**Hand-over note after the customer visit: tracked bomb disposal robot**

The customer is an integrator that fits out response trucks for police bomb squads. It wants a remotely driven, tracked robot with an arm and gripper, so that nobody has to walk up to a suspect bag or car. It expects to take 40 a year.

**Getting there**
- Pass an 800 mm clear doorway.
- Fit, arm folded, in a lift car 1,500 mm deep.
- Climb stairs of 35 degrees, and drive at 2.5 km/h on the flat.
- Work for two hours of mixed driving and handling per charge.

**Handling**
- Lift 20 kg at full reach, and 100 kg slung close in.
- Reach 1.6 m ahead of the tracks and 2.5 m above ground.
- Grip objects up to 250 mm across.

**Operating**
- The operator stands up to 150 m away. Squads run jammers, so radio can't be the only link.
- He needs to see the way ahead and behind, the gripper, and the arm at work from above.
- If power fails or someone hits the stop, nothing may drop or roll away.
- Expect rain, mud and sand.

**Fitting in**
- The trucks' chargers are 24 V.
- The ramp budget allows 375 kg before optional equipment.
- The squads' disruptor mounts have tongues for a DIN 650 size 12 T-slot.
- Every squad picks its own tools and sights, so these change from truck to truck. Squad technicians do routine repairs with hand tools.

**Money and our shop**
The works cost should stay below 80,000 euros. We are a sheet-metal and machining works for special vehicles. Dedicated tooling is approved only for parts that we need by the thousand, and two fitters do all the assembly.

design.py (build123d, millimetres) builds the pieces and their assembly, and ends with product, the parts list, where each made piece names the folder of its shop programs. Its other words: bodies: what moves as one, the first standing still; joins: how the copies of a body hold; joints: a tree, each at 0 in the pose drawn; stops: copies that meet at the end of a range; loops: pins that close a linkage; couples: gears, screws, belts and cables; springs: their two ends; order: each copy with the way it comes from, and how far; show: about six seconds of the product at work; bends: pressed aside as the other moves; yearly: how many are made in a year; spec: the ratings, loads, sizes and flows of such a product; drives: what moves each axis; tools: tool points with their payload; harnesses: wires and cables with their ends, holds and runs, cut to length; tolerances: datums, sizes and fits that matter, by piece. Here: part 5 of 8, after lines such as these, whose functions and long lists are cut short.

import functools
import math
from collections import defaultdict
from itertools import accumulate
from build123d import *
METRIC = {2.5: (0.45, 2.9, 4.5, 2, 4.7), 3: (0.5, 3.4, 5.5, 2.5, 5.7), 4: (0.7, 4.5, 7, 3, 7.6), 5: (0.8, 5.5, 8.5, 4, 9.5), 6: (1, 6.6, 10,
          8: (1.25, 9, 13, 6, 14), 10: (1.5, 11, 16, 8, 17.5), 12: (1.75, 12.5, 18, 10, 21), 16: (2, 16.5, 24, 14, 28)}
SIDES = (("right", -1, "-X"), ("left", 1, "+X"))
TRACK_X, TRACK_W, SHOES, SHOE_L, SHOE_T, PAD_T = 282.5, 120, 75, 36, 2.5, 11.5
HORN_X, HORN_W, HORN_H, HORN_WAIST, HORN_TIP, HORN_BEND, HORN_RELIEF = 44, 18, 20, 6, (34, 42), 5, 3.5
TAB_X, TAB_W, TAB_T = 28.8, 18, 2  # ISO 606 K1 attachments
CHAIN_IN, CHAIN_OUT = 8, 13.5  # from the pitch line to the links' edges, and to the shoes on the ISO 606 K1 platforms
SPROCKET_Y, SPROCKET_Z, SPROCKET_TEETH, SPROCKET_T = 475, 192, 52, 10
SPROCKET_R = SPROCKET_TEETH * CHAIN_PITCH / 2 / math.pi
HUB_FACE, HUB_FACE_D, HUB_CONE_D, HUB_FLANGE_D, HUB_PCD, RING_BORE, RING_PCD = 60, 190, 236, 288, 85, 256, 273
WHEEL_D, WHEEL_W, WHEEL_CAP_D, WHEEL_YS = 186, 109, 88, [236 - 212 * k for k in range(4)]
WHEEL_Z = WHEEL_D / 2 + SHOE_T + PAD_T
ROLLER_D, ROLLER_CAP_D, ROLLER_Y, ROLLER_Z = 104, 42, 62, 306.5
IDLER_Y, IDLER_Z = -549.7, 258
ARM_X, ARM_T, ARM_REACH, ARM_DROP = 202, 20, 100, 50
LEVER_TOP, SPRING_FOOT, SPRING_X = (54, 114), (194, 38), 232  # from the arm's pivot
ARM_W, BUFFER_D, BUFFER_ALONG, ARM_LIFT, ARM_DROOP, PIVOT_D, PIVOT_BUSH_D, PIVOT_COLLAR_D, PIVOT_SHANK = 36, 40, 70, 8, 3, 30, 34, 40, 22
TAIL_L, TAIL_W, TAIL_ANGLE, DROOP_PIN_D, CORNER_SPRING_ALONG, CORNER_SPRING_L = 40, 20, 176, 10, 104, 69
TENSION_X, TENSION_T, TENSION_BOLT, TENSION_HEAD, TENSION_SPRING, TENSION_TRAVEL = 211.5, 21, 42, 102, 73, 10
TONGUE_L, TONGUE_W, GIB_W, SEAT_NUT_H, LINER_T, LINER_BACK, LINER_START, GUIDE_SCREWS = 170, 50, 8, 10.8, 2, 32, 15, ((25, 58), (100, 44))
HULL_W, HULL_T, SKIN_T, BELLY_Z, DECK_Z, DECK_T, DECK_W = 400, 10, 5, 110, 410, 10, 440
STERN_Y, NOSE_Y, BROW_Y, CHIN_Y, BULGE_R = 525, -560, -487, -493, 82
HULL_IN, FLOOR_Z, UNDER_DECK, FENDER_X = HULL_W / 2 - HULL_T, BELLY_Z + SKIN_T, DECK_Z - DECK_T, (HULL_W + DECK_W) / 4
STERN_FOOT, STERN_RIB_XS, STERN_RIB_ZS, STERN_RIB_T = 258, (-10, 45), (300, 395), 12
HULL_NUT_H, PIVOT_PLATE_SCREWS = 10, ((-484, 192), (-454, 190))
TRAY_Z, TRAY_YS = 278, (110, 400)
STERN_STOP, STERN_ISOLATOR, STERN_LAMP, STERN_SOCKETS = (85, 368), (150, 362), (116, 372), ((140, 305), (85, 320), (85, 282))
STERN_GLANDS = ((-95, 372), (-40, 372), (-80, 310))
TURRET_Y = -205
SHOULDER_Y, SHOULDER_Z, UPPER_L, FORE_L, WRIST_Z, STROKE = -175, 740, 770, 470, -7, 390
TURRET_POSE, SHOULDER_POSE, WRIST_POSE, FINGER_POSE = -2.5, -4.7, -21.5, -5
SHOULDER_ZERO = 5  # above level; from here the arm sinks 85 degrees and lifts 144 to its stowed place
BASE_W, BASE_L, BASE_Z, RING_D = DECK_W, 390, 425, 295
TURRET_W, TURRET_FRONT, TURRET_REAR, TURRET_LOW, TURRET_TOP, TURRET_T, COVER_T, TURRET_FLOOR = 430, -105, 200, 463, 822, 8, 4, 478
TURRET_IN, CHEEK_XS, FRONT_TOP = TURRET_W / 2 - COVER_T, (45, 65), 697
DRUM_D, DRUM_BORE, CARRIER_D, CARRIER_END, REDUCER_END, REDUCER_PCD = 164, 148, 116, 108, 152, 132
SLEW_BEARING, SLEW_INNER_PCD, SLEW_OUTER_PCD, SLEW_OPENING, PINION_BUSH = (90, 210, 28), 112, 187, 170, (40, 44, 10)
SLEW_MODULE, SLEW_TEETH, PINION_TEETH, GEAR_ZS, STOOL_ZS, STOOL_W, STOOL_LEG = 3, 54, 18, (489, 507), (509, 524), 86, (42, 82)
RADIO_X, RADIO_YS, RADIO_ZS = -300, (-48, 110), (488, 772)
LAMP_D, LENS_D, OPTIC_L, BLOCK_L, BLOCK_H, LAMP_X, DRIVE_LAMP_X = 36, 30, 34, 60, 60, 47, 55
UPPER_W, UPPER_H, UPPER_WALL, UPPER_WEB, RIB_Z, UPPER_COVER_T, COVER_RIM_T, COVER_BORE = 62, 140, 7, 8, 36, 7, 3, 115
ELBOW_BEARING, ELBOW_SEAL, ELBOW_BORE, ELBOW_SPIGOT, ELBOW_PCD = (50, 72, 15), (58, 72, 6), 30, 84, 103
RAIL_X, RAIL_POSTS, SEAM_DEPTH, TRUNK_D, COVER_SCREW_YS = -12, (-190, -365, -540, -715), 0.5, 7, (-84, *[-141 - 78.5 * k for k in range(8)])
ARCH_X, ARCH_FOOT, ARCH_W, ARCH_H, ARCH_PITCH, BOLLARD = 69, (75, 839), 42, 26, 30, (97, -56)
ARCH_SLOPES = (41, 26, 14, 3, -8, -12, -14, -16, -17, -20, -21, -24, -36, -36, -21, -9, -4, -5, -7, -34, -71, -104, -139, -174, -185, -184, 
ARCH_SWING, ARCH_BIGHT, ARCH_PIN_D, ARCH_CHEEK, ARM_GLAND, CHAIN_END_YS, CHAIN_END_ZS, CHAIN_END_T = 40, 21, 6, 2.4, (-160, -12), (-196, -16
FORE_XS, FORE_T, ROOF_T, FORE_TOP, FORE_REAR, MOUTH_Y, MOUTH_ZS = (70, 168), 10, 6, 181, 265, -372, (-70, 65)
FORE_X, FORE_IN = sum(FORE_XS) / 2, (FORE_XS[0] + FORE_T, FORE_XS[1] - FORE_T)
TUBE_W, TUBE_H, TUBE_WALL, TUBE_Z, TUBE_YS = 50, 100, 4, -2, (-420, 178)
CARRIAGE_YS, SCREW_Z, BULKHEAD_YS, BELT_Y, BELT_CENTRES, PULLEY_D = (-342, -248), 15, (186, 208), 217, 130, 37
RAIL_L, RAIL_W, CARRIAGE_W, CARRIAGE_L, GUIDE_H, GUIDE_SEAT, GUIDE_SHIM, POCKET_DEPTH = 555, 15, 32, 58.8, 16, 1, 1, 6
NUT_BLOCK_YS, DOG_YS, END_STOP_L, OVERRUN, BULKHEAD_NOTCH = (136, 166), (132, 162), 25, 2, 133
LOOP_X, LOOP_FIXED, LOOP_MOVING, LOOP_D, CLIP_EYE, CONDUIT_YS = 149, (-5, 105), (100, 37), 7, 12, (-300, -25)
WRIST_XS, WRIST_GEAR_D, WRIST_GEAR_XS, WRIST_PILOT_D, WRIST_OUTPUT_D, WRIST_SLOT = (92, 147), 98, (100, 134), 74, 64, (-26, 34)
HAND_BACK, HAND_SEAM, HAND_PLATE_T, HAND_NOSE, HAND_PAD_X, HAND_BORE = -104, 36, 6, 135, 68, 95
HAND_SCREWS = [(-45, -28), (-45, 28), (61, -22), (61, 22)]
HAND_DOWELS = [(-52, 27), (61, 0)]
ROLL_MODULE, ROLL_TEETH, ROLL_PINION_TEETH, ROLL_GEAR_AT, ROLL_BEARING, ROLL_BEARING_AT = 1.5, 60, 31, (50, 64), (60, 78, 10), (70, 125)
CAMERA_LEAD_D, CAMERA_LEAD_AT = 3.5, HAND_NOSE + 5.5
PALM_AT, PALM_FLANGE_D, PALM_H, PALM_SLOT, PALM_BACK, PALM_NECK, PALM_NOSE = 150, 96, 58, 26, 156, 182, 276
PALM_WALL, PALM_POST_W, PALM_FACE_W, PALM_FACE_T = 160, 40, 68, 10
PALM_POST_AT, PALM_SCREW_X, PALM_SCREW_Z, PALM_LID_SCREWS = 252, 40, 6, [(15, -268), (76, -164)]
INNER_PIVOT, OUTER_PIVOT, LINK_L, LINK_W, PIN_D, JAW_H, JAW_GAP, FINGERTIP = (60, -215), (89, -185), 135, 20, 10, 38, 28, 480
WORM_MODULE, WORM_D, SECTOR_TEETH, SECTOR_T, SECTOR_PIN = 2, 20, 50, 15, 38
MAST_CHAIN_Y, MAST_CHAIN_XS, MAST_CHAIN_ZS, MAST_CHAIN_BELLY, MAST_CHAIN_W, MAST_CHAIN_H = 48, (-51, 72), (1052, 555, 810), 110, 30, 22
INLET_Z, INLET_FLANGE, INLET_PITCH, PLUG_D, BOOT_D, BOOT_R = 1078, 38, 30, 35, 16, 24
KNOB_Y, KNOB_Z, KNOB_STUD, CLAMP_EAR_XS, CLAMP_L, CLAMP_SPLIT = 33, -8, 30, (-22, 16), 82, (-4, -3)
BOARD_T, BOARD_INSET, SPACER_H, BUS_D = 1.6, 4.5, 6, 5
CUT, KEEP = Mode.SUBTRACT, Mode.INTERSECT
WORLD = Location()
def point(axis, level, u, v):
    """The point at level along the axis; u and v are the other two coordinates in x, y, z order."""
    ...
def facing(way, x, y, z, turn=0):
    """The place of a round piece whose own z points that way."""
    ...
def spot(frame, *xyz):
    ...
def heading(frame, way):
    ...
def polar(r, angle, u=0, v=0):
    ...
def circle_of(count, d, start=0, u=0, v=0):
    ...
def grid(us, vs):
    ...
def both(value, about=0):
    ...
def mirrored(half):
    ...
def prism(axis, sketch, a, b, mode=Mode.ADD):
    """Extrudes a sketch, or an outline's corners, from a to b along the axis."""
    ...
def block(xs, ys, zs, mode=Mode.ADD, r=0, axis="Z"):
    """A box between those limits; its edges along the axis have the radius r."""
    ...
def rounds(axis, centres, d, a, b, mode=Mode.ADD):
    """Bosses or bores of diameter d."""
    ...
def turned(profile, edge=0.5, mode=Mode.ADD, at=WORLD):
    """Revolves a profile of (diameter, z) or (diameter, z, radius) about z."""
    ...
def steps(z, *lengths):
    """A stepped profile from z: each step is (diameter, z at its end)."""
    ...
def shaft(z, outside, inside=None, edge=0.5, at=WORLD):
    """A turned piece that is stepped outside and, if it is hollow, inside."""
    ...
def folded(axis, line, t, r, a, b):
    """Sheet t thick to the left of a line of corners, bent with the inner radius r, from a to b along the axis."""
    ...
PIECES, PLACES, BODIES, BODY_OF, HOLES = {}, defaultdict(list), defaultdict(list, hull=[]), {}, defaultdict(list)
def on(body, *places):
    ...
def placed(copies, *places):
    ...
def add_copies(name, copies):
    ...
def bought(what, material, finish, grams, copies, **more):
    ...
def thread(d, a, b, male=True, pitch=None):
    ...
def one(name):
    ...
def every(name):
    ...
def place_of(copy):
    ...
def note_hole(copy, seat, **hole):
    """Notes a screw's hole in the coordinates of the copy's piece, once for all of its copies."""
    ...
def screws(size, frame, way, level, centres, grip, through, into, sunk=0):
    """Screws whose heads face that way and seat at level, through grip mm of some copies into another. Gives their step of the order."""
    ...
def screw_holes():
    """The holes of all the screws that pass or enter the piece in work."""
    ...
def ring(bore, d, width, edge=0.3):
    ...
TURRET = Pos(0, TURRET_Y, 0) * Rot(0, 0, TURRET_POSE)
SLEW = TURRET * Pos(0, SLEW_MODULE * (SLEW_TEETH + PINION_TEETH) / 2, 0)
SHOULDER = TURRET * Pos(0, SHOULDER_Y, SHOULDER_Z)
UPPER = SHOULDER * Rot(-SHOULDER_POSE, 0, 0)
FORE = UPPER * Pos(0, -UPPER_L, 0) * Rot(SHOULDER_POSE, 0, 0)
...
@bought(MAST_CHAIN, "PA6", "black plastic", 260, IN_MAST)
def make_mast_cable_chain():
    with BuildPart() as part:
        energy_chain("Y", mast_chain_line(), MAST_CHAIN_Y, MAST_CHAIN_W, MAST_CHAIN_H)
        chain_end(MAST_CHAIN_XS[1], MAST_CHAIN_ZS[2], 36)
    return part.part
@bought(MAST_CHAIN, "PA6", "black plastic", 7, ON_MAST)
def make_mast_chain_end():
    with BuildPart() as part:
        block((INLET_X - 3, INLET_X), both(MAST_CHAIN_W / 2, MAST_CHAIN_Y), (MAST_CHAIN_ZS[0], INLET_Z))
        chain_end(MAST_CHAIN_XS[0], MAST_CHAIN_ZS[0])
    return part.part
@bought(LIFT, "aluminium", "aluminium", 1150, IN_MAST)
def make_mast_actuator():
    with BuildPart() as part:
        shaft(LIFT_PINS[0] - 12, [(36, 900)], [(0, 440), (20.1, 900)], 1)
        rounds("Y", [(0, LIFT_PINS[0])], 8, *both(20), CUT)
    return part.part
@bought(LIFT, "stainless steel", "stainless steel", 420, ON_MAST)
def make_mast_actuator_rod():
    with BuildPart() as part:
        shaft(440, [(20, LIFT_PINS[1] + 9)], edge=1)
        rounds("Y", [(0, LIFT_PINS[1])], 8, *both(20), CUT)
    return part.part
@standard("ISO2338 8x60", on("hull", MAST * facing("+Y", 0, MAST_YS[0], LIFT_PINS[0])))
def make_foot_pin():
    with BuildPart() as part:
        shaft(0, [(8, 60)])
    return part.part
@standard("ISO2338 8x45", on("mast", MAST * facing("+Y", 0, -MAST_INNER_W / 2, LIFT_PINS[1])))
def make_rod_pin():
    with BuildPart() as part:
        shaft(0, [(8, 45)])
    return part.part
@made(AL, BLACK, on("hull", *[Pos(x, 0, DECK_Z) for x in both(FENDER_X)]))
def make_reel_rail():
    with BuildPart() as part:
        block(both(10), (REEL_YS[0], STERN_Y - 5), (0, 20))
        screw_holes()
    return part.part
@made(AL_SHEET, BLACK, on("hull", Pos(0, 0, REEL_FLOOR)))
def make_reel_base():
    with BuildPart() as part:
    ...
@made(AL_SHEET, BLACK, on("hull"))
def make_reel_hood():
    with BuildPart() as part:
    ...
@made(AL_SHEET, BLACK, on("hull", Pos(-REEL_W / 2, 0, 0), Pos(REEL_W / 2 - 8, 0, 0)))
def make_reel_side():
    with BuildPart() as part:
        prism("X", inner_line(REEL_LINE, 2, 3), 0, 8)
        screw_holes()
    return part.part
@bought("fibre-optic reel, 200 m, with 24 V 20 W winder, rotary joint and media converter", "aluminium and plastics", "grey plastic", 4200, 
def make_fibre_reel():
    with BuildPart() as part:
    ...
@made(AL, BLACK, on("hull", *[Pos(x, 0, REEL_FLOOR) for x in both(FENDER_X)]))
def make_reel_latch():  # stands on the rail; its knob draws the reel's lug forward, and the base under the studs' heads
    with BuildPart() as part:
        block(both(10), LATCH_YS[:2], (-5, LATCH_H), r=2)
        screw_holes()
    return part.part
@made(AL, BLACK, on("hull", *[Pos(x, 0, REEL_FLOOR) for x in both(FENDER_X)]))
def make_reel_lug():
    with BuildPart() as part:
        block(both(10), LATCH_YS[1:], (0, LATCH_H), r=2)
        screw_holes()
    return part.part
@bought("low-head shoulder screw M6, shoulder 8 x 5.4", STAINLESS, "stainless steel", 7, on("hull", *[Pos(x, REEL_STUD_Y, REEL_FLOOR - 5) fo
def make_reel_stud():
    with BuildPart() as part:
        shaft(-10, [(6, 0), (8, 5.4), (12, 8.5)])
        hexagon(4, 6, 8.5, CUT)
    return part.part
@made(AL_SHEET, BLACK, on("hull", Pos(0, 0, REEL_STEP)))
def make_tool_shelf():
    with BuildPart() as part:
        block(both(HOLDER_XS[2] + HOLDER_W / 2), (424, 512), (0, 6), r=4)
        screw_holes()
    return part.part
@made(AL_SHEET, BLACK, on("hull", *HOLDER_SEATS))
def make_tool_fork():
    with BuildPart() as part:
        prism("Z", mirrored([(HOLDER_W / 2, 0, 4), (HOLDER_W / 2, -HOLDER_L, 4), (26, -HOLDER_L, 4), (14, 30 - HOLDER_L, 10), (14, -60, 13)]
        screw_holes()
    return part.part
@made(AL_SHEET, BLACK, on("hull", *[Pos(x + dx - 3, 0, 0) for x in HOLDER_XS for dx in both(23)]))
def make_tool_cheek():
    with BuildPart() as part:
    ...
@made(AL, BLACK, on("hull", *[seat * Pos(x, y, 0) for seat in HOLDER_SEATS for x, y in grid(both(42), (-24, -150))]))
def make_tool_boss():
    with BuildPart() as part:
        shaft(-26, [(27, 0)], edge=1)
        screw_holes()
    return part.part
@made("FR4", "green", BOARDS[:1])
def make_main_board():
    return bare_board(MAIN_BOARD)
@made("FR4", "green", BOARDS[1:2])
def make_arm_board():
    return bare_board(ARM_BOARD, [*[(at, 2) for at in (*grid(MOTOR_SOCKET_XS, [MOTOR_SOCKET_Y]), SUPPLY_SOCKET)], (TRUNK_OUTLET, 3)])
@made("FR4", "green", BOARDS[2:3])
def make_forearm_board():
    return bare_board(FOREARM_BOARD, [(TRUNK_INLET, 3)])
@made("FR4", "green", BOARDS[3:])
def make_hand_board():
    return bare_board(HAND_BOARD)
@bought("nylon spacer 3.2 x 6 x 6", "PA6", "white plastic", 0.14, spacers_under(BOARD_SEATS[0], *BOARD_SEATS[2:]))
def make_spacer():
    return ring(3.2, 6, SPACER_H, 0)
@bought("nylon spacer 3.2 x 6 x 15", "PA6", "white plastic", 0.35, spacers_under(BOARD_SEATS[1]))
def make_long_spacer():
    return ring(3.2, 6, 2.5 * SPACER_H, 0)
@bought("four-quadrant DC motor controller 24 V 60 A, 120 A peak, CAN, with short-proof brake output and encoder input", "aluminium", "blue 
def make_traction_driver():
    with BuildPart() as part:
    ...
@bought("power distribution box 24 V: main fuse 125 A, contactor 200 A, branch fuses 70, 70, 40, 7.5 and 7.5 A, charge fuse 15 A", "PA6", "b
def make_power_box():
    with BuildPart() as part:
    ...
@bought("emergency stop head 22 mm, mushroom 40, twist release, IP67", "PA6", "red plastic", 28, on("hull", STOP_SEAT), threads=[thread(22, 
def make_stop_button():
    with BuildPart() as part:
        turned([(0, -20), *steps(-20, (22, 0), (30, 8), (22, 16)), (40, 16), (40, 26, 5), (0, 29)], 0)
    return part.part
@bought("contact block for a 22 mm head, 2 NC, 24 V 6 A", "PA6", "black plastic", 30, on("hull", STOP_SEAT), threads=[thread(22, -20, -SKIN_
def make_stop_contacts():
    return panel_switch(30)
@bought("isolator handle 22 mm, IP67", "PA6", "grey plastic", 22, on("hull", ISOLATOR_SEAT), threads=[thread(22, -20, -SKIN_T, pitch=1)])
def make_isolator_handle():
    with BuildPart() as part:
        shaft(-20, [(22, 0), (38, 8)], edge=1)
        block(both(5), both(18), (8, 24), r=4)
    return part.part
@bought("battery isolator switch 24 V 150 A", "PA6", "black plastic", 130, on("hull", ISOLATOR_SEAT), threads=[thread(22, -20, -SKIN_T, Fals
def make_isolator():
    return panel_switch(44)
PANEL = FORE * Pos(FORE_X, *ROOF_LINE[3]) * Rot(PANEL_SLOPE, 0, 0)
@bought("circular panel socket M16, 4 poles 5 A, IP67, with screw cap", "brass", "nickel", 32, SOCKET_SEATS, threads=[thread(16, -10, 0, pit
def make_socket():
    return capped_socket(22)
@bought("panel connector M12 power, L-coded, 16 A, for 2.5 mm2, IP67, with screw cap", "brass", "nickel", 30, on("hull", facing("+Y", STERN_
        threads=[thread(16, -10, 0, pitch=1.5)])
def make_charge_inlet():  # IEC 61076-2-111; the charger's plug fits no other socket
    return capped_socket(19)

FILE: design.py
@bought("angled panel socket M16, 4 poles 5 A, IP67, with rubber cap on a strap", "brass", "nickel", 60, on("turret", TURRET * facing("-Y", 158, TURRET_FRONT, 585)), threads=[thread(16, -10, 0, pitch=1.5)])
def make_front_socket():
    with BuildPart() as part:
        shaft(-10, [(16, 0), (20, 6)])
        block(both(10), both(10), (6, 26), r=3, axis="Y")
        shaft(10, [(16, 28), (11, 42)], at=facing("-Y", 0, 0, 16))
        folded("Z", [(-5, -38), (-30, -38, 14), (-30, 4, 14), (-10, 4)], 2, 0, *both(2, 16))
    return part.part


PANEL_SOCKETS = (("Accessory socket-1", 16, 20), ("Firing socket-1", 10, 15), ("Firing socket-2", 10, 15))  # shell, and pitch of the flange's screws


def flanged_socket(shell, pitch):
    with BuildPart() as part:
        shaft(-10, [(shell, 9), (shell + 3, 19), (6, 22)])
        block(both(pitch / 2 + 3.5), both(pitch / 2 + 3.5), (0, 2), r=3)
        screw_holes()
    return part.part


@bought("square-flange socket, shell 16, 6 poles, IP67, with screw cap on a tether", "brass", "nickel", 36, on("forearm", PANEL * Pos(0, 42, 0)))
def make_accessory_socket():  # for the weapon's sight camera
    with BuildPart() as part:
        add(flanged_socket(*PANEL_SOCKETS[0][1:]))
        folded("Y", [(7, 4), (28, 4), (28, 18), (8, 18)], 1.5, 5, *both(2))
    return part.part


@bought("square-flange socket, shell 10, 2 poles 7.5 A, IP67, with screw cap", "brass", "nickel", 18, on("forearm", *[PANEL * Pos(x, 72, 0) for x in both(15)]))
def make_firing_socket():
    return flanged_socket(*PANEL_SOCKETS[1][1:])


@bought("two-channel firing unit, 24 V, CAN: isolated outputs that stay shorted until a coded command closes the arming relay, with continuity test", "aluminium", "black anodised aluminium", 90,
        on("forearm", FORE * facing("+X", FORE_IN[0], 12, 151)))
def make_firing_unit():
    with BuildPart() as part:
        block(both(34), both(18), (0, 3), r=3)
        block(both(26), both(18), (3, 18), r=3)
        screw_holes()
    return part.part


@bought("LED pilot lamp 24 V, green, M12", "PC", "#19c23a plastic", 4, on("forearm", PANEL * Pos(0, 103, 0)) + on("hull", facing("+Y", STERN_LAMP[0], STERN_Y, STERN_LAMP[1])), threads=[thread(12, -10, 0, pitch=1)])
def make_pilot_lamp():
    with BuildPart() as part:
        turned([(0, -10), *steps(-10, (12, 0), (17, 2)), (14, 2), (14, 8, 5), (0, 8)], 0)
    return part.part


@bought("LED signal dome 24 V, white, M12", "PC", "white plastic", 16, in_turret(-72, -20, TURRET_TOP), threads=[thread(12, -10, 0, pitch=1)])
def make_signal_dome():
    with BuildPart() as part:
        turned([(0, -10), *steps(-10, (12, 0), (20, 22)), (28, 22), (28, 46, 12), (0, 46)], 0)
    return part.part


MICROPHONE = TURRET * facing("-Y", -264, RADIO_YS[0], 579)


@bought("weatherproof microphone 38 mm", "aluminium", "chrome", 30, on("turret", MICROPHONE))
def make_microphone():
    with BuildPart() as part:
        turned([(0, -6), *steps(-6, (19.9, 0), (38, 6)), (32, 8), (30, 16, 7), (0, 17)], 0)
    return part.part


def gland(d, flats, height, bore):
    with BuildPart() as part:
        turned([(bore, -6), (d, -6), (d, 0), (flats - 2, 0), (flats - 2, height, 4), (bore, height)], 0)
        prism("Z", circle_of(6, flats * 1.15), 0, 3)
        rounds("Z", [(0, 0)], bore, 0, 3, CUT)
    return part.part


@bought("cable gland M16 x 1.5, brass", "brass", "nickel", 30, on("hull", *[facing("+Y", x, STERN_Y, z) for x, z in STERN_GLANDS]), threads=[thread(16, -6, 0, pitch=1.5)])
def make_gland():
    return gland(16, 22, 20, BUS_D)


MAST_INLET, INLET_SHANK, BOOT_AT = MAST * facing("-X", INLET_X, 0, INLET_Z), 21, 12


@bought("square-flange socket M23, 6 poles, IP67", "brass", "nickel", 45, on("mast", MAST_INLET), threads=[thread(23, 3, 11, pitch=1)])
def make_mast_inlet():
    with BuildPart() as part:
        shaft(-INLET_SHANK, [(16, 0), (23, 11)])
        block(both(INLET_FLANGE / 2), both(INLET_FLANGE / 2), (0, 2), r=3)
        screw_holes()
    return part.part


@bought("angled plug M23, 6 poles, IP67, with coupling ring and curved boot", "aluminium and rubber", "#6b6b58 paint", 60, on("mast", MAST_INLET), threads=[thread(23, 4.5, 11, False, 1)])
def make_mast_plug():
    with BuildPart() as part:
        with BuildLine(Plane.XY.offset(BOOT_AT)) as boot:
            FilletPolyline((13, 0), (MAST_CHAIN_Y, 0), (MAST_CHAIN_Y, INLET_Z - MAST_CHAIN_ZS[0] - 0.5), radius=BOOT_R)
        with BuildSketch(Plane((13, 0, BOOT_AT), z_dir=(1, 0, 0))):
            Circle(BOOT_D / 2)
        sweep(path=boot.line)
        shaft(3.8, [(PLUG_D, 21), (24, 23)], [(23, 11), (0, 23)])
    return part.part


@bought("cable gland M10 x 1, brass", "brass", "nickel", 9, on("turret", FRONT_CAMERA * facing("+Y", -8, 4, -5)) + placed([seat[:2] for seat in BLOCKS[1:]], facing("+Y", 0, 4, 0)) + in_turret(-118, 8, TURRET_TOP),
        threads=[thread(10, -6, 0, pitch=1)])
def make_small_gland():
    return gland(10, 16, 11, BUS_D)


@bought("low cable gland M16 x 1.5, brass", "brass", "nickel", 20, on("upper arm", UPPER * facing("+X", WEB_XS[1], *ARM_GLAND)), threads=[thread(16, -6, 0, pitch=1.5)])
def make_trunk_gland():
    return gland(16, 18, 11, TRUNK_D)


@bought("reducing seal 3.5 x 5 x 8 for a gland M10", "rubber EPDM", "black rubber", 0.1, on("gripper", place_of("Small gland-3") * Pos(0, 0, 3)))
def make_gland_insert():
    return ring(CAMERA_LEAD_D, BUS_D, 8, 0)


@bought("adhesive cable tie mount 19 x 19", "PA6", "black plastic", 0.9, [])
def make_tie_mount():
    with BuildPart() as part:
        block(both(9.5), both(9.5), (0, 1.5))
        block(both(5), both(3), (1.5, 4.5))
        block(both(2.6), both(3), (1.5, 3.2), CUT)
    return part.part


# --- Joints, joins and order of assembly

JOINS, JOINTS, STOPS, COUPLES, LOOPS, SPRINGS, BENDS, DRIVES, ORDER = ([] for _ in range(9))


def join(kind, first, *others):
    JOINS.extend([one(other), one(first), kind] for other in others)


def joint(name, parent, body, frame, way, limits=None, kind="hinge", **more):
    JOINTS.append({"name": name, "type": kind, "on": parent, "moves": body, "at": spot(frame, 0, 0, 0), "axis": heading(frame, way), **({"range": list(limits)} if limits else {}), **more})


def stop(name, at, a, b):
    STOPS.append({"joint": name, "at": at, "between": [one(a), one(b)]})


def couple(follows, driver, a, b, **how):
    COUPLES.append({"follows": follows, "drive": driver, "between": [one(a), one(b)], **how})


def drive(name, case, output, rated, peak, speed, brake=True, **more):
    DRIVES.append({"joint": name, "by": [one(case), one(output)], "rated": rated, "peak": peak, "speed": speed, "brake": brake, **more})


def put(copies, way=None, travel=100, frame=WORLD, **more):
    """A step of the order; way is where the copies come from, or a list of moves from their place outward."""
    step = {"put": [one(c) for c in ([copies] if isinstance(copies, str) else copies)], **more}
    if isinstance(way, list):
        return {**step, "path": [[round(v * Vector(move).length, 3) for v in heading(frame, move)] for move in way]}
    return {**step, "from": heading(frame, way), "travel": travel} if way else step


def by_way(step, moves, frame=WORLD):
    return put(step["put"], moves, frame=frame)


def axial(copies, travel=100):
    """Puts round pieces on along their own z; a negative travel brings them from below."""
    return put(copies, "+Z" if travel > 0 else "-Z", abs(travel), place_of(copies if isinstance(copies, str) else copies[0]))


def group(name, group_steps, *way):
    return [{"group": name, "steps": group_steps}, put("@" + name, *way)]


def rings(name, k=1):
    return [f"{name} inner-{k}", f"{name} outer-{k}"]

def dowels(size, frame, way, level, centres, depth, into, *others):
    """Pins pressed so deep into the copy's face at that level; the other copies slip over them. Gives their step of the order."""
    name, (d, length) = "Dowel " + size, map(float, size.split("x"))
    PIECES.setdefault(name, {"bought": "ISO2338 " + size})
    seats = [frame * facing(way, *point(way, level, u, v)) for u, v in centres]
    for seat in seats:
        note_hole(into, seat, d=d, depth=depth + 1, ream=True, dowel=True)
        for copy in others:
            note_hole(copy, seat * Rot(180, 0, 0), d=d, depth=length - depth + 1, ream=True, dowel=True)
    pins = add_copies(name, on(BODY_OF[one(into)], *[seat * Pos(0, 0, -depth) for seat in seats]))
    join("press", into, *pins)
    return put(pins, way, length + 5, frame)


def from_hatch(copy):
    x, y, _ = place_of(copy).position
    return put(copy, [(-x / 2, 0, 0), (0, TURRET_Y - y, 30), (0, 0, 350)])


def side_fittings(k):
    return [copy for piece in ("Spring seat", "Side rib") for copy in every(piece)[2 * k - 2:2 * k]]


join("weld", "Belly", "Hull side-1", "Hull side-2", "Stern", "Drawer stop")
for k in (1, 2):
    join("weld", f"Hull side-{k}", "Stern", "Deck", f"Fender-{k}", *side_fittings(k))
    join("glue", f"Hull side-{k}", f"Vent-{k}")
    join("glue", f"Nose lug-{k}", *every("Nose shim")[4 * k - 4:4 * k])
join("weld", "Nose", "Tow bar", *every("Nose lug"), *every("Drawer keeper"))
join("glue", "Belly", *every("Slide tape"))
join("glue", "Nose", "Nose seal")
join("weld", "Stern", "Deck", *every("Stern rib"))
PIECES["Hull side"]["threads"] = [{**thread(12, 0, 0, False), "from": [0, p.position.Y, p.position.Z], "to": [HULL_T, p.position.Y, p.position.Z]} for p in PLACES["Post nut"] if p.position.X < 0]
ORDER += [*group("welded hull", [put("Belly"), put("Drawer stop", "+Z", 200), put(every("Hull side"), [(0, -60, 0), (0, 0, 200)]), put("Stern", "+Y"), put(every("Stern rib"), "+Y"),
                                 put("Deck", "+Z"), *[put([f"Fender-{k}", *side_fittings(k)], way) for k, (_, _, way) in enumerate(SIDES, 1)]]),
          *[put(f"Vent-{k}", way) for k, (_, _, way) in enumerate(SIDES, 1)],
          *[screws("ISO7380 M6x8", place_of(c), "+Y", STERN_RIB_T, grid([0], both(33, sum(STERN_RIB_ZS) / 2)), 0, [], c) for c in every("Stern rib")]]
WHEEL_COPIES = list(zip(every("Wheel") + every("Return roller"), every("Wheel cap") + every("Roller cap"), every("Wheel axle") + every("Roller axle")))
hull_nuts = iter(every("Hull nut"))
for n, (side, k, y, z) in enumerate(STATIONS, 1):
    body, pivot = f"{side[0]} arm {k}", side_place(side, 0, y, z)
    arm, (wall, plate) = next(c for c in BODIES[body] if c.startswith(("Bell", "Swing"))), (every(piece)[side[1] > 0] for piece in ("Hull side", "Pivot plate"))
    droop_pin = dowels(f"{DROOP_PIN_D}x30", Pos(0, y, z), side[2], side[1] * HULL_W / 2, [DROOP_PIN], HULL_T, wall)
    joint(body, "hull", body, Pos(side[1] * (ARM_X + ARM_T / 2), y, z), "+X", (-ARM_DROOP, ARM_LIFT))
    stop(body, -ARM_DROOP, arm, droop_pin["put"][0])
    stop(body, ARM_LIFT, arm, f"Buffer-{n}")
    join("press", arm, f"Arm bush-{n}")
    join("press", f"Buffer post-{n}", f"Buffer-{n}")
    ORDER += ([axial(f"Pivot pin-{n}"), from_hatch(next(hull_nuts))] if k < 4 else
              [put(plate, [(-side[1] * 20, 0, 0), (0, -200, 0)]), axial(f"Pivot pin-{n}"), screws("ISO7380 M8x20", WORLD, side[2], side[1] * HULL_W / 2, PIVOT_PLATE_SCREWS, HULL_T, [wall], plate)])
    ORDER += [axial(f"Buffer post-{n}"), from_hatch(f"Post nut-{n}"), axial(f"Buffer-{n}")]
    arm_steps = [put(arm), axial(f"Arm bush-{n}"), axial(f"Wheel axle-{n}")]
    if arm.startswith("Swing"):  # its spring goes in slack; the arm is slid on hanging low, and lifted past the droop pin's hole with 140 N
        spring, seat = (arm.replace("Swing arm", piece) for piece in ("Corner spring", "Spring seat"))
        foot = place_of(spring)
        SPRINGS.append({"copy": spring, "from": ["hull", spot(foot, 0, 0, CORNER_SPRING_L)], "to": [body, spot(foot, 0, 0, 0)]})
        built, fitted = group(body, [*arm_steps, dowels("10x12", foot, "+Z", 0, [(0, 0)], 5, arm)], side[2])
        ORDER += [dowels("10x16", foot, "-Z", CORNER_SPRING_L, [(0, 0)], 8, seat), put(spring, [(0, 0, -10), (side[1] * 100, 0, 0)], frame=foot),
                  built, {**fitted, "turn": {"at": [0, y, z], "axis": [1, 0, 0], "angle": -15}}, droop_pin]
    else:
        ORDER += [droop_pin, *group(body, arm_steps, side[2])]
    ORDER += [axial(f"Pivot washer-{n}"), screws("ISO7380 M10x16", pivot, "+Z", ARM_X + ARM_T + 2.7, [(0, 0)], 2.5, [], f"Pivot pin-{n}")]
for n, (side, k, y, z) in enumerate(MIDDLES, 1):
    x = side[1] * SPRING_X
    SPRINGS.append({"copy": f"Wheel spring-{n}", "from": ["hull", [x, y + SPRING_FOOT[0], z + SPRING_FOOT[1]]], "to": [f"{side[0]} arm {k}", [x, y + LEVER_TOP[0], z + LEVER_TOP[1]]]})
    ORDER += [axial([f"Spring post-{n}", f"Lever post-{n}"]), from_hatch(f"Post nut-{len(STATIONS) + n}"), axial(f"Wheel spring-{n}")]
for washer, holder in zip(every("Eye washer"), EYE_POSTS):
    ORDER += [axial(washer), screws("ISO7380 M6x12", place_of(washer), "+Z", 1.6, [(0, 0)], 1.6, [], holder)]
for n, ((body, frame), (_, up, _)) in enumerate(zip(TENSIONERS, SIDES), 1):
    slider, guide, pair, nuts = f"Tension slider-{n}", f"Tension guide-{n}", every("Tension spring")[2 * n - 2:2 * n], every("Seat nut")[2 * n - 2:2 * n]
    bolts = screws("ISO4017 M12x150", frame, "-X", -TENSION_HEAD, grid(both(TENSION_BOLT), [0]), TENSION_HEAD + SEAT_NUT_H, [], guide)
    joint(body, "hull", body, frame, "+X", (0, TENSION_TRAVEL), "slide")
    stop(body, 0, slider, bolts["put"][0])
    stop(body, TENSION_TRAVEL, slider, guide)
    SPRINGS += [{"copy": spring, "from": ["hull", spot(frame, 0, v, 0)], "to": [body, spot(frame, -TENSION_SPRING, v, 0)]} for spring, v in zip(pair, both(TENSION_BOLT))]
    liners = every("Gib liner")[2 * n - 2:2 * n]
    ORDER += [*group(f"{body} guide", [put(guide), axial(liners, -30),
                                       *[screws("ISO4762 M2.5x12", place_of(c), "-Z", LINER_T - 7.5, grid(both(60), [LINER_BACK - 3.5]), 7.5, [c], guide, 6) for c in liners]], "+Z", 100, frame),
              screws("ISO4762 M8x20", frame, "+Z", -1, [*[(u, up * v) for u, v in GUIDE_SCREWS], (SLOT_END + 17, 0)], 10.5, [guide], f"Hull side-{n}", 11.5),
              screws("ISO4762 M8x30", frame, "+Z", -1, [(u, -up * v) for u, v in GUIDE_SCREWS], 10.5 + HULL_T, [guide, f"Hull side-{n}"], f"Pivot plate-{n}", 11.5),
              put(slider, "-Y", 220), put(nuts, "+Z", 100, frame), put(pair, "+Z", 100, frame), bolts, axial([f"Wheel axle-{8 + n}", f"Roller axle-{n}"]), from_hatch(next(hull_nuts))]
for n, ((carrier, body, frame), (wheel, cap, stub)) in enumerate(zip(ROAD + IDLERS + ROLLERS, WHEEL_COPIES), 1):
    joint(body, carrier, body, Pos(frame.position), "+X")
    if "roller" in body:
        side = 1 + body.startswith("left")
        couple(body, body.split()[0] + " track", wheel, f"Sprocket-{side}", belt=f"Track chain-{side}")
        inner, outer = rings("Roller bearing", 2 * side - 1), rings("Roller bearing", 2 * side)
        join("press", wheel, inner[1], outer[1])
        ORDER += [*group(body, [put(wheel), axial(outer), axial(f"Roller sleeve-{side}", -100), axial(inner, -60)], "+Z", 150, frame), axial(f"Roller nut-{side}"), axial(cap)]
    else:
        join("press", wheel, f"Wheel bearing outer-{n}")
        ORDER += [*group(body, [put(wheel), axial(rings("Wheel bearing", n))], "+Z", 150, frame), axial(f"Axle nut-{n}"), axial(cap)]
for n, ((body, frame), (_, seat), side) in enumerate(zip(SPROCKETS, DRIVE_SEATS, SIDES), 1):
    track, housing, drive_shaft, hub = f"{side[0]} track", f"Drive housing-{n}", f"Drive shaft-{n}", f"Sprocket hub-{n}"
    joint(track, "hull", body, Pos(side[1] * 223, SPROCKET_Y, SPROCKET_Z), "+X")
    drive(track, f"Track motor-{n}", f"Track motor output-{n}", 165, 300, 320)
    join("press", housing, f"Drive bearing outer-{2 * n - 1}", f"Drive bearing outer-{2 * n}", f"Drive seal-{n}")
    join("press", drive_shaft, f"Drive bearing inner-{2 * n - 1}", f"Drive bearing inner-{2 * n}", f"Drive key-{n}")
    join("press", drive_shaft, f"Track motor output-{n}")  # a keyed push fit
    ORDER += [*group(f"{side[0]} final drive", [put(housing), axial(rings("Drive bearing", 2 * n)), axial(f"Drive seal-{n}"), axial(drive_shaft, 250),
                                                axial(rings("Drive bearing", 2 * n - 1), -150), axial(f"Lock nut-{n}", -150), put(f"Drive key-{n}", "+X", 100, frame)], side[2], 200),
              put([f"Track motor-{n}", f"Track motor output-{n}"], [(-side[1] * 85, 0, 0), (0, -60, 0), (0, 0, 350)]),
              screws("ISO4762 M8x35", seat, "+Z", HULL_W / 2 + 12, circle_of(6, 115, 30), 22, [housing, f"Hull side-{n}"], f"Track motor-{n}"),
              *group(body, [put(hub), axial(f"Sprocket-{n}", -100),
                            screws("ISO4762 M8x30", frame, "-Z", TRACK_X + RING_HALF - 20, circle_of(6, RING_PCD), 20, [f"Sprocket-{n}"], hub, 2 * RING_HALF - 20)], [(side[1] * 22, 0, 0), (0, 20, 10), (side[1] * 150, 0, 0)]),
              screws("ISO4762 M6x20", frame, "+Z", TRACK_X + HUB_FACE - 6, circle_of(12, HUB_PCD), 6, [hub], drive_shaft, 6)]


def along_bare_chain(places, s):
    """The way of a shoe's screws: behind the wheels to where the chain runs free, and out at the side. The fitter turns the track on instead."""
    discs = [(SPROCKET_Y, SPROCKET_Z, SPROCKET_R + CHAIN_OUT), (ROLLER_Y, ROLLER_Z, ROLLER_D / 2), (IDLER_Y, IDLER_Z, WHEEL_D / 2), *[(y, WHEEL_Z, WHEEL_D / 2) for y in WHEEL_YS]]
    way = [Vector(spot(places[0], 0, 0, -TAB_T))]
    for place in places:
        way.append(Vector(spot(place, 0, 0, -12)))
        clear = Vector(spot(place, 0, 0, -HORN_H - 12))
        if all(math.dist((clear.Y, clear.Z), (y, z)) > r + 10 for y, z, r in discs):
            return [tuple(b - a) for a, b in zip(way, [*way[1:], clear])] + [(s * TRACK_W, 0, 0)]


ORDER.append(put(every("Track chain"), in_place="wound"))
for k, (_, s, _) in enumerate(SIDES):  # the pads are hot bonded; a shoe is changed by its two screws
    round_track = [k * SHOES + (2 * SHOES // 5 + n) % SHOES for n in range(SHOES)]  # from the middle of the top run
    for done, n in enumerate(round_track):
        shoe, pad = f"Track shoe-{n + 1}", f"Track pad-{n + 1}"
        join("glue", shoe, pad)
        ORDER += [*group(f"shoe {n + 1}", [put(shoe), axial(pad, 15)], "+Z", 30, SHOE_PLACES[n]),
                  by_way(screws("ISO7380 M6x8", SHOE_PLACES[n], "-Z", -TAB_T, SHOE_SCREWS, TAB_T, [], shoe), along_bare_chain([SHOE_PLACES[m] for m in round_track[done:]], s))]
for n, (_, s, way) in enumerate(SIDES, 1):
    inward = [(-60 * s, 0, 0), (0, 0, 200)]
    ORDER += [put(f"Ledge-{n}", inward), by_way(screws("ISO4762 M6x25", place_of(f"Ledge-{n}"), "-X", -16, grid(both(90), [7.5]), 16, [f"Ledge-{n}"], f"Hull side-{n}", 24), inward)]
ORDER += [put(every("Tray mount"), "+Z", 200), put("Electronics tray", "+Z", 200)]
ORDER += [screws("ISO4762 M6x25", WORLD, "+Z", TRAY_Z + 4, TRAY_FEET[2 * k:2 * k + 2], 14, ["Electronics tray"], f"Ledge-{k + 1}") for k in (0, 1)]


def tapped_for(copy, into, d, pitch, depth):
    """The hole into which a fitting is screwed."""
    note_hole(into, place_of(copy), d=d, depth=depth, tap=pitch)
    return axial(copy, 40)


joint("turret", "hull", "turret", BASE * Pos(0, 0, BASE_Z + 15), "+Z", both(205, -TURRET_POSE))
joint("pinion", "turret", "pinion", SLEW * Pos(0, 0, STOOL_ZS[1]), "+Z")
couple("pinion", "turret", "Slew pinion", "Slew gear", ratio=SLEW_TEETH / PINION_TEETH)
drive("turret", "Slew motor", "Slew motor shaft", 390, 510, 15)
join("glue", "Slew motor shaft", "Slew pinion")  # keyed, with retaining compound
join("press", "Slew foot", "Pinion bush-1")
join("press", "Slew stool", "Pinion bush-2")
join("glue", "Slew gear", "Slew encoder ring")  # retaining compound
join("weld", "Turret floor", "Turret front", *every("Turret cheek"))
join("weld", "Turret front", *every("Turret cheek"))
join("weld", "Turret cheek-1", "Right drum")
join("weld", "Turret cheek-2", "Left drum")
join("weld", "Turret hood", "Turret trough")
join("glue", "Turret trough", *every("Trough seal"))
ORDER += [put("Turret base", "+Z"), screws("ISO7380 M8x25", BASE, "+Z", BASE_Z, grid((-100, 0, 100), both(181)), BASE_Z - DECK_Z, ["Turret base"], "Deck"),
          *[screws("ISO7380 M8x40", BASE, "+Z", BASE_Z, grid([x], range(-110, 176, 95)), BASE_Z - UNDER_DECK, ["Turret base", "Deck"], fender) for x, fender in zip(both(FENDER_X), every("Fender"))],
          put(every("Corner block"), "+Z"), *[screws("ISO4762 M5x20", place_of(c), "+Z", 12, grid([0], both(12.5)), 12, [c], "Turret base", 6) for c in every("Corner block")],
          *group("slew bearing", [put(rings("Slew bearing")), dowels("8x30", TURRET, "+Z", TURRET_LOW - 7, circle_of(2, SLEW_OUTER_PCD, 45), 10, "Slew bearing outer", "Turret ring", "Turret floor")], "+Z"), put("Slew gear", "+Z"),
          screws("ISO4762 M10x80", BASE, "+Z", BASE_Z + 66, circle_of(12, SLEW_INNER_PCD), 66, ["Slew gear", "Slew bearing inner"], "Turret base", GEAR_ZS[1] - BASE_Z - 66),
          put("Slew encoder ring", "+Z"), put("Turret ring", "+Z"),
          *group("turret frame", [put("Turret floor"), put("Turret front", "+Z"), put("Turret cheek-1", "-X", 200, TURRET), put("Turret cheek-2", "+X", 200, TURRET), axial("Right drum"), axial("Left drum")], "+Z"),
          by_way(screws("ISO4762 M10x40", TURRET, "+Z", TURRET_FLOOR, circle_of(8, SLEW_OUTER_PCD, 22.5), 22, ["Turret floor", "Turret ring"], "Slew bearing outer"), [(0, 0, 400)]),
          *group("slew foot", [put("Slew foot"), axial("Pinion bush-1")], [(0, 20, 0), (0, 0, 400)], 0, TURRET),
          by_way(dowels("8x30", SLEW, "+Z", TURRET_FLOOR, grid(both(35), [sum(STOOL_LEG) / 2]), 10, "Turret floor", "Slew foot", "Slew stool"), [(0, 0, 400)]),
          *group("slew drive", [put("Slew stool"), axial("Pinion bush-2", -60), put(["Slew motor", "Slew motor shaft"], "+Z"), screws("ISO4762 M6x16", SLEW_FACE, "+Z", 7, circle_of(4, 65, 45), 7, ["Slew stool"], "Slew motor", 8),
                                put("Slew pinion", "-Z"), put("Slew encoder reader", "-Y", 40, TURRET),
                                screws("ISO4762 M3x20", TURRET, "-Y", 41, grid(both(14), [sum(STOOL_ZS) / 2]), 15, ["Slew encoder reader"], "Slew stool", 4.5)], "+Z", 400),
          by_way(screws("ISO4762 M8x50", SLEW, "+Z", STOOL_ZS[1] - 8, grid(both(20), (53, 71)), 38, ["Slew stool", "Slew foot"], "Turret floor", 8), [(0, 0, 400)])]


def drum_drive(n, name, drive_shaft, *more, pinned=None):
    """Builds a drum's shaft, bearings and encoder aside, and slides them in; then the gear motor. Dowels in each face take its torque to the cheek."""
    seat, carrier, cheek = DRUM_SEATS[n - 1], f"Bearing carrier-{n}", f"Turret cheek-{n}"
    near, far = rings("Shoulder bearing", 2 * n - 1), rings("Shoulder bearing", 2 * n)
    join("press", carrier, near[1], far[1], f"Shoulder seal-{n}")
    join("press", drive_shaft, near[0], far[0])
    join("press", drive_shaft, f"{name} output")  # a push fit on the hexagon
    join("glue", carrier, f"Joint encoder stator-{n}")
    join("glue", drive_shaft, f"Joint encoder rotor-{n}")
    shaft_in = group(f"{name} shaft", [put(drive_shaft), *pinned], "-Z", 120, seat) if pinned else [axial(drive_shaft, -120)]
    return [by_way(dowels("8x30", seat, "+Z", CHEEK_XS[1], DRUM_DOWELS, 17, cheek, carrier), [(0, 0, 180)], seat),
            *group(f"{name} bearing", [put(carrier), axial(near, -60), axial(f"Shoulder seal-{n}", -60), *shaft_in, axial(far), axial(f"Shoulder nut-{n}", -100),
                                       axial([f"Joint encoder stator-{n}", f"Joint encoder rotor-{n}"]), dowels("10x24", seat, "+Z", CARRIER_END, circle_of(2, REDUCER_PCD, 90), 12, carrier, f"{name} gearbox"), *more], "+Z", 320, seat),
            axial([f"{name} gearbox", f"{name} output"], 200),
            by_way(screws("ISO4762 M8x100", seat, "+Z", REDUCER_END - 4, circle_of(6, REDUCER_PCD), REDUCER_END - 4 - CHEEK_XS[1], [f"{name} gearbox", carrier], cheek, 4), [(0, 0, 180)], seat)]


SHOULDER_RANGE = [SHOULDER_ZERO + angle - SHOULDER_POSE for angle in (-85, 144)]
joint("shoulder", "turret", "upper arm", SHOULDER, "-X", SHOULDER_RANGE)
for parent, slope, pin, strand in (("turret", 70, 0, range(ARCH_BIGHT)), ("upper arm", ARCH_SLOPES[-1], ARCH_PITCH, reversed(range(ARCH_BIGHT, len(ARCH_LINKS))))):
    for k in strand:  # one strand hangs on the turret, one on the arm; they meet in the bight
        body, frame = ARCH_LINKS[k]
        joint(body, parent, body, frame * Pos(0, pin, 0), "+X", both(ARCH_SWING, ARCH_SLOPES[k] - slope), limp=True)
        parent, slope = body, ARCH_SLOPES[k]
LOOPS.append({"between": [body for body, _ in ARCH_LINKS[ARCH_BIGHT - 1:ARCH_BIGHT + 1]], "at": spot(TURRET, ARCH_X, *ARCH_PINS[ARCH_BIGHT]), "axis": heading(TURRET, "+X")})
joint("elbow", "upper arm", "forearm", FORE * Pos(UPPER_W / 2, 0, 0), "-X", (-SHOULDER_RANGE[1], 110))
joint("elbow input", "upper arm", "elbow input", SHOULDER, "-X")
couple("elbow input", "elbow", "Elbow sprocket-1", "Elbow sprocket-2", belt="Elbow chain-1")
joint("telescope", "forearm", "telescope", FORE * Pos(FORE_X, CARRIAGE_YS[0], TUBE_Z), "-Y", (-OVERRUN, STROKE + OVERRUN), "slide")
stop("telescope", -OVERRUN, "Stop dog", "End stop-1")
stop("telescope", STROKE + OVERRUN, "Stop dog", "End stop-2")
joint("ball screw", "forearm", "ball screw", SCREW_AXIS * Pos(0, 0, BULKHEAD_YS[0]), "+Z")
joint("telescope pulley", "forearm", "telescope pulley", REACH_FACE, "+Z")
couple("ball screw", "telescope", "Ball screw", "Ball nut", ratio=360 / 5, unit=True)
couple("telescope pulley", "ball screw", "Pulley-2", "Pulley-1", belt="Toothed belt-1")
joint("wrist pitch", "telescope", "hand", WRIST * Pos(FORE_X, 0, 0), "-X", (-95 - WRIST_POSE, 120 - WRIST_POSE))
drive("shoulder", "Shoulder gearbox", "Shoulder output", 1400, 1900, 8)
drive("elbow", "Elbow gearbox", "Elbow output", 550, 720, 10, **{"with": "shoulder"})
drive("telescope", "Telescope motor", "Telescope motor shaft", 1500, 2000, 40)
drive("wrist pitch", "Wrist motor", "Wrist output", 200, 260, 15)
join("press", "Shoulder shaft", "Pilot bush")
join("glue", "Elbow input shaft", "Sprocket spacer-2", "Dust disc")  # retaining compound
join("press", "Elbow hub", *every("Elbow bearing outer"), "Elbow seal")
join("press", "Elbow shaft", *every("Elbow bearing inner"))
join("glue", "Conduit", "Inner tube", *every("Conduit plug"))
join("glue", "Elbow shaft", "Elbow bush", "Forearm bush")
join("glue", "Wrist output", "Wrist bush-1")
join("glue", "Wrist hub", "Wrist bush-2")
join("glue", "Guard rail", *every("Rail post"))
join("weld", "Forearm side", "Forearm roof", "Forearm keel")
join("weld", "Forearm keel", *every("End stop"))
join("glue", "Telescope motor shaft", "Pulley-2")  # keyed, with retaining compound
join("press", "Ball screw", "Pulley key")
ORDER += [*[by_way(screws("ISO7380 M5x8", SHOULDER, inward, s * CHEEK_XS[0], [polar(DRUM_D / 2 - 6, angle) for angle in range(108, 253, 18)], 0, [], cheek), [(-s * 15, 0, 0), (0, -150, 0)], SHOULDER)
            for s, inward, cheek in zip((-1, 1), ("+X", "-X"), every("Turret cheek"))],
          *drum_drive(2, "Shoulder", "Shoulder shaft", pinned=[dowels("10x18", UPPER, "-X", WEB_XS[1], circle_of(4, 88), 11, "Shoulder shaft", "Upper arm"), axial("Pilot bush", -60)]),
          *group("upper arm", [put("Elbow hub"), axial(rings("Elbow bearing", 2)), axial("Elbow seal"), axial("Elbow shaft", 120), axial(rings("Elbow bearing"), -80), put("Upper arm", "-X", 100, UPPER),
                               screws("ISO10642 M8x25", UPPER, "-X", WEB_XS[0], circle_of(6, ELBOW_PCD, 30, -UPPER_L), UPPER_WEB, ["Upper arm"], "Elbow hub"),
                               axial("Sprocket spacer-1", -80), axial("Elbow sprocket-2", -80), axial("Elbow nut", -80), axial(every("Rail post")),
                               *[screws("ISO7380 M4x10", place_of(c), "+Z", 4, [(12.5, 0)], 4, [c], "Upper arm") for c in every("Rail post")], axial("Guard rail", 760),
                               axial("Shoulder pad"), screws("ISO10642 M4x12", place_of("Shoulder pad"), "+Z", 8, grid(both(18), [0]), 8, ["Shoulder pad"], "Upper arm"),
                               axial("Elbow bush", 30), axial("Forearm bush", 30), tapped_for("Trunk gland", "Upper arm", 16, 1.5, UPPER_WEB),
                               put("Upper arm end cover", "-X", 40, UPPER),
                               screws("ISO10642 M3x10", UPPER, "-X", COVER_XS[0], [polar((UPPER_H - UPPER_WALL) / 2, angle) for angle in (-70, 0, 70)], COVER_RIM_T, ["Upper arm end cover"], "Upper arm")],
                 [(-7.5, 0, 0), (0, -200, 0)], 0, UPPER),
          by_way(screws("ISO10642 M8x20", UPPER, "-X", WEB_XS[0], circle_of(4, 88, 30) + circle_of(4, 88, 60), UPPER_WEB, ["Upper arm"], "Shoulder shaft"), [(-300, 0, 0)], UPPER),
          *drum_drive(1, "Elbow", "Elbow input shaft", *[axial(c, -120) for c in ("Dust disc", "Elbow sprocket-1", "Sprocket spacer-2")]), put("Elbow chain", in_place="wound"),
          *group("forearm", [put("Forearm side"), put("Forearm roof", "+X", 100, FORE), put("Forearm keel", "+X", 100, FORE), put(every("End stop"), "+X", 100, FORE)], "+X", 100, FORE),
          by_way(screws("ISO10642 M8x20", FORE, "+X", FORE_IN[0], circle_of(8, 90), FORE_T, ["Forearm side"], "Elbow shaft"), [(120, 0, 0)], FORE)]


def carriage_screws(n, plate):
    return [screws("ISO10642 M3x12", place_of(c), "+Z", GUIDE_H + FORE_T - GUIDE_SEAT, CARRIAGE_SCREWS, FORE_T - GUIDE_SEAT, [plate], c) for c in every("Carriage")[2 * n:2 * n + 2]]


def fit_rail(n):
    """A screw in each of the rail's holes, 40 apart; the carriages are pushed aside for the first four."""
    rail, seat, carriages, holes = f"Guide rail-{n + 1}", RAIL_SEATS[n], every("Carriage")[2 * n:2 * n + 2], grid(range(TUBE_YS[1] - RAIL_L + 15, TUBE_YS[1], 40), [0])
    first, others = (screws("ISO4762 M3x10", seat, "+Z", 5.5, some, 5.5, [rail], "Inner tube", 4.5) for some in (holes[:4], holes[4:-1]))
    return [axial([rail, *carriages]), others, {**first, "aside": {c: [round(170 * v, 3) for v in heading(seat, "+X")] for c in carriages}},
            screws("ISO4762 M3x12", seat, "+Z", 5.5, holes[-1:], 5.5 + PLUG_XS[0] - TUBE_XS[0] - GUIDE_SEAT, [rail, "Inner tube"], "Nut block", 4.5)]


def fit_clip(n, into):
    clip = f"Loop clip-{n}"
    return [put(clip, "+X", 40, FORE), screws("ISO7380 M4x8", place_of(clip), "+X", TUBE_XS[1] - LOOP_X + 2, [(0, CLIP_EYE)], 2, [clip], into)]


BULKHEAD_Y, NUT_BLOCK_SCREWS = sum(BULKHEAD_YS) / 2, grid(both(11, FORE_X), [NUT_BLOCK_YS[0] + 8])
MOUTH_EDGES = ((MOUTH_ZS[0] + ROOF_T / 2, "Forearm keel"), (MOUTH_ZS[1] - ROOF_T / 2, "Forearm roof"))
ORDER += [*group("telescope", [
              put("Inner tube"), *group("conduit", [put("Conduit"), *[axial(c, 20) for c in every("Conduit plug")]], "+Y", 420, FORE), put("Nut block", "+Y", 60, FORE), put("Stop dog", "-Z"),
              screws("ISO10642 M5x12", FORE, "+Z", TUBE_ZS[1], NUT_BLOCK_SCREWS, TUBE_WALL, ["Inner tube"], "Nut block"),
              screws("ISO10642 M6x25", FORE, "-Z", TUBE_ZS[0] - 10, NUT_BLOCK_SCREWS, 10 + TUBE_WALL, ["Stop dog", "Inner tube"], "Nut block"),
              *fit_rail(0), *fit_rail(1), *fit_clip(2, "Inner tube"),
              axial(["Ball screw", "Ball nut"], 500), screws("ISO4762 M5x20", SCREW_AXIS, "+Z", NUT_BLOCK_YS[1] + 10, circle_of(4, 38, 45), 10, ["Ball nut"], "Nut block"),
              *group("bulkhead", [put("Bulkhead"), axial(rings("Screw bearing"), -50), axial("Bearing keeper", -50),
                                  screws("ISO7380 M5x12", SCREW_AXIS, "-Z", BULKHEAD_YS[0] - 3, grid([0], both(23)), 3, ["Bearing keeper"], "Bulkhead"),
                                  axial(["Telescope motor", "Telescope motor shaft"], -60),
                                  screws("ISO10642 M4x16", REACH_FACE, "+Z", 10, circle_of(4, 40, 45), 10, ["Bulkhead"], "Telescope motor")], "+Y", 100, FORE),
              put("Pulley key", "+X", 60, FORE), axial(every("Pulley")), axial("Screw nut"), put("Toothed belt", in_place="wound")], "+X", 150, FORE),  # the belt goes on with its pulleys
          *carriage_screws(0, "Forearm side"), screws("ISO4762 M6x60", FORE, "+X", BULKHEAD_NOTCH, grid([BULKHEAD_Y], (-24.5, 55, 90)), BULKHEAD_NOTCH - FORE_IN[0], ["Bulkhead"], "Forearm side"),
          put("Loop post", "+X", 100, FORE), screws("ISO10642 M4x20", place_of("Loop post"), "-X", FORE_XS[0], grid([0], both(4.8)), FORE_T, ["Forearm side"], "Loop post"), *fit_clip(1, "Loop post"),
          put("Wiper", "-Y", 80, FORE), put("Wiper frame", "-Y", 80, FORE),
          *[screws("ISO7380 M3x16", FORE, "-Y", MOUTH_Y - 10, grid(both(32, FORE_X), [z]), 10, ["Wiper frame", "Wiper"], plate) for z, plate in MOUTH_EDGES],
          *group("wrist", [put("Wrist block"), axial(["Wrist motor", "Wrist output"]),
                           by_way(screws("ISO4762 M5x30", WRIST_SEAT, "+Z", WRIST_GEAR_XS[0] + 22.5, circle_of(8, 85, 22.5), 22.5, ["Wrist motor"], "Wrist block", 11.5), [(0, 0, 60)], WRIST_SEAT)], "-Y", 180, FORE),
          *[screws("ISO10642 M6x16", FORE, way, z, grid(both(11, FORE_X), [TUBE_YS[0] + 20]), TUBE_WALL, ["Inner tube"], "Wrist block") for way, z in zip(("-Z", "+Z"), TUBE_ZS)]]


joint("wrist roll", "hand", "gripper", ROLL_AXIS * Pos(0, 0, ROLL_BEARING_AT[0]), "+Z")
joint("roll pinion", "hand", "roll pinion", ROLL_FACE, "+Z")
couple("roll pinion", "wrist roll", "Roll pinion", "Roll gear", ratio=-ROLL_TEETH / ROLL_PINION_TEETH)
joint("grip", "gripper", "left sector", HAND * Pos(*INNER_PIVOT), "+Z", GRIP_RANGE)
joint("worm", "gripper", "worm", ROLL_AXIS * Pos(0, 0, WORM_AT), "+Z")
joint("right sector", "gripper", "right sector", FINGERS[1][1] * Pos(*INNER_PIVOT), "+Z")
couple("worm", "grip", "Jaw worm", "Left worm sector", ratio=-SECTOR_TEETH)
couple("right sector", "worm", "Right worm sector", "Jaw worm", ratio=-1 / SECTOR_TEETH)
for name, frame in FINGERS:
    joint(f"{name} jaw", f"{name} sector", f"{name} jaw", frame * Pos(*JAW_PIVOTS[0]), "+Z")
    joint(f"{name} link", "gripper", f"{name} link", frame * Pos(*OUTER_PIVOT), "+Z")
    LOOPS.append({"between": [f"{name} link", f"{name} jaw"], "at": spot(frame, *JAW_PIVOTS[1], 0), "axis": heading(frame, "+Z")})
drive("wrist roll", "Roll motor", "Roll motor shaft", 50, 65, 60)
drive("grip", "Jaw motor", "Jaw motor shaft", 160, 200, 6.6)
join("press", "Gear case", *every("Roll bearing outer"))
join("press", "Roll spindle", "Roll gear", "Roll key", *every("Roll bearing inner"))
join("glue", "Roll motor shaft", "Roll pinion")  # keyed, with retaining compound
join("glue", "Slip ring driver", "Roll spindle")
join("press", "Roll spindle", "Wire seal")
join("press", "Small gland-3", "Gland insert")
join("glue", "Palm", "Worm cover", *every("Sector pad"))  # bedded in sealant
join("glue", "Worm cover", *every("Sector wiper"))
join("press", "Slip ring coupling", "Slip ring driver", "Slip ring rotor")
join("press", "Palm", "Worm bush", "Nose bush")
join("press", "Palm lid", *every("Palm pin"))
join("press", "Sector pin-1", "Inner link-1", "Left worm sector")
join("press", "Sector pin-2", "Inner link-2", "Right worm sector")
for jaw, pad in zip(every("Jaw"), every("Jaw pad")):
    join("glue", jaw, pad)
for pin, link in zip(every("Jaw pin"), ("Inner link-1", "Outer link-1", "Inner link-2", "Outer link-2")):
    join("press", link, pin)

def set_screws(housing, seats, wall, kind="Set screw"):
    """Their tips bear on the units at those seats; they go in through so thick a wall. Gives their step of the order."""
    for seat in seats:
        note_hole(housing, seat * Pos(0, 0, wall), d=4, depth=wall + 0.5, tap=METRIC[4][0])
    return axial(add_copies(kind, on(BODY_OF[one(housing)], *seats)), wall + 2)


def fit_optics(n, housing):
    """A block's camera and its two lamps slide into their seats; a set screw from below holds each."""
    _, frame, lamp_x = BLOCKS[n - 1]
    units = [[f"Camera-{n}", f"Camera lens-{n}"], *[[f"Lamp-{k}", f"Lamp glass-{k}"] for k in (2 * n - 1, 2 * n)]]
    return [*[axial(unit, 50) for unit in units],
            *[set_screws(housing, [frame * facing("-Z", x, OPTIC_L / 2 - BLOCK_L, -d / 2) for x in xs], (BLOCK_H - d) / 2) for xs, d in (([0], LENS_D), (both(lamp_x), LAMP_D))]]


def close_block(n):
    frame, back = BLOCKS[n][1], f"Camera back-{n}"
    holder = (back, "Camera block-2")[n - 1]
    for x in both(18):
        note_hole(holder, BOWS[n - 1][1] * Pos(x, 0, 0), d=3.2, depth=5)
    join("glue", holder, f"Camera bow-{n}")
    return [put(back, [(0, 4, 0), (0, 0, 70)], frame=frame), axial(f"Camera bow-{n}", 10), screws("ISO10642 M3x10", frame, "+Y", 4, grid(both(LAMP_X + 17), [0]), 4, [back], f"Camera block-{n}"), tapped_for(f"Small gland-{n + 1}", back, 10, 1, 4)]


ORDER += [*group("hand", [
              put("Gear case"), axial(rings("Roll bearing", 2)),
              *group("spindle", [put("Roll spindle"), axial(["Jaw motor", "Jaw motor shaft"], -160),
                                 screws("ISO10642 M3x12", JAW_FACE, "+Z", 6, circle_of(4, 33.5, 45), 6, ["Roll spindle"], "Jaw motor"), axial("Slip ring driver", -60), axial("Slip ring coupling", -30), axial("Wire seal", 20)], "-Y", 200, HAND),
              axial(rings("Roll bearing"), -120), put("Roll key", [(6, 0, 0), (0, 60, 0)], frame=HAND), axial("Roll gear", -120), axial("Spindle circlip", -80),
              dowels("4x20", HAND, "+Y", -GEAR_CASE_AT, HAND_DOWELS, 8, "Gear case", "Motor plate", "Hand housing"),
              *group("roll drive", [put("Motor plate"), axial(["Roll motor", "Roll motor shaft"], -60),
                                    screws("ISO10642 M4x12", ROLL_FACE, "+Z", HAND_PLATE_T, circle_of(4, 40, 45), HAND_PLATE_T, ["Motor plate"], "Roll motor"), axial("Roll pinion")], "+Y", 120, HAND),
              axial("Slip ring stool", -80), by_way(screws("ISO4762 M3x10", ROLL_AXIS, "-Z", HAND_SEAM - 4, grid([0], both(41.5)), 4, ["Slip ring stool"], "Motor plate"), [(0, 160, 0)], HAND),
              axial(["Slip ring", "Slip ring rotor"], -120), screws("ISO4762 M3x10", ROLL_AXIS, "-Z", -14, grid([0], both(17.5)), 3, ["Slip ring"], "Slip ring stool"),
              put("Hand housing", "+Y", 200, HAND), by_way(screws("ISO4762 M4x40", HAND, "-Y", -HAND_SEAM - 32, HAND_SCREWS, 32, ["Gear case", "Motor plate"], "Hand housing", HAND_NOSE - HAND_SEAM - 32), [(0, -130, 0)], HAND),
              *group("wrist hub", [put("Wrist hub"), axial("Wrist bush-2", 30)], "+X", 100, HAND)], "-X", 60, HAND),
          by_way(screws("ISO4762 M6x65", WRIST_AXIS, "+Z", HAND_PAD_X + 54, circle_of(8, 49, 22.5), 54, ["Wrist output", "Wrist hub"], "Hand housing", 11), [(90, 0, 0)], HAND), axial("Wrist bush-1", 40),
          dowels("5x16", HAND, "-Y", -PALM_AT, grid(both(28), [21]), 8, "Roll spindle", "Palm"),
          *group("gripper", [put("Camera block-2"), *fit_optics(3, "Camera block-2"), put("Palm", "-Z", 60, HAND),
                             screws("ISO10642 M4x25", HAND, "-Z", PALM_SLOT / 2, grid(both(8), [-214]), (PALM_H - PALM_SLOT) / 2, ["Palm"], "Camera block-2"),
                             put("Nose bush", [(0, 30, 0), (0, 0, -60)], frame=HAND), axial("Jaw worm", -150), axial("Worm bush", -50)], "-Y", 60, HAND),
          by_way(screws("ISO7380 M5x20", HAND, "-Y", -PALM_WALL, grid(both(PALM_SCREW_X), both(PALM_SCREW_Z)), PALM_WALL - PALM_AT, ["Palm"], "Roll spindle"), [(0, -150, 0)], HAND), put(every("Sector pad"), "-Z", 60, HAND),
          *[step for n, (name, frame) in enumerate(FINGERS, 1) for step in group(f"{name} sector", [
              put(f"{name.title()} worm sector"), put(f"Inner link-{n}", "+X", 80, INNER_LINKS[n - 1][1]), axial(f"Sector pin-{n}")], [((8, -8)[n - 1], 0, 0), (0, 0, -60)], 0, HAND)],
          *group("worm cover", [put("Worm cover"), *[put(c, "-X", 12, place_of(c)) for c in every("Sector wiper")]], "-Z", 60, HAND), put(every("Outer link"), "-Z", 60, HAND),
          put("Palm lid", "-Z", 60, HAND), screws("ISO10642 M5x25", HAND, "-Z", -PALM_H / 2, mirrored(PALM_LID_SCREWS), (PALM_H - PALM_SLOT) / 2, ["Palm lid"], "Palm"),
          axial(every("Palm pin")), *[step for n, (name, frame) in enumerate(FINGERS, 1) for step in group(f"{name} jaw", [put(f"Jaw-{n}"), put(f"Jaw pad-{n}", "-X", 40, frame)], "-Y", 80, HAND)], axial(every("Jaw pin")), *close_block(2), axial("Gland insert", 12)]


def radial_screws(size, frame, d, z, angles, wall, through, into, sunk=0):
    return [screws(size, frame * Rot(0, 0, angle), "+X", d / 2, [(0, z)], wall, [through], into, sunk) for angle in angles]


def knob_through(knob, through, grip, into):
    """A knob's stud passes one copy, and draws the other toward it."""
    note_hole(through, place_of(knob), d=METRIC[6][1], depth=grip)
    note_hole(into, place_of(knob) * Pos(0, 0, -grip), d=6, depth=KNOB_STUD - grip + 2, tap=METRIC[6][0])
    return axial(knob, KNOB_STUD + 5)
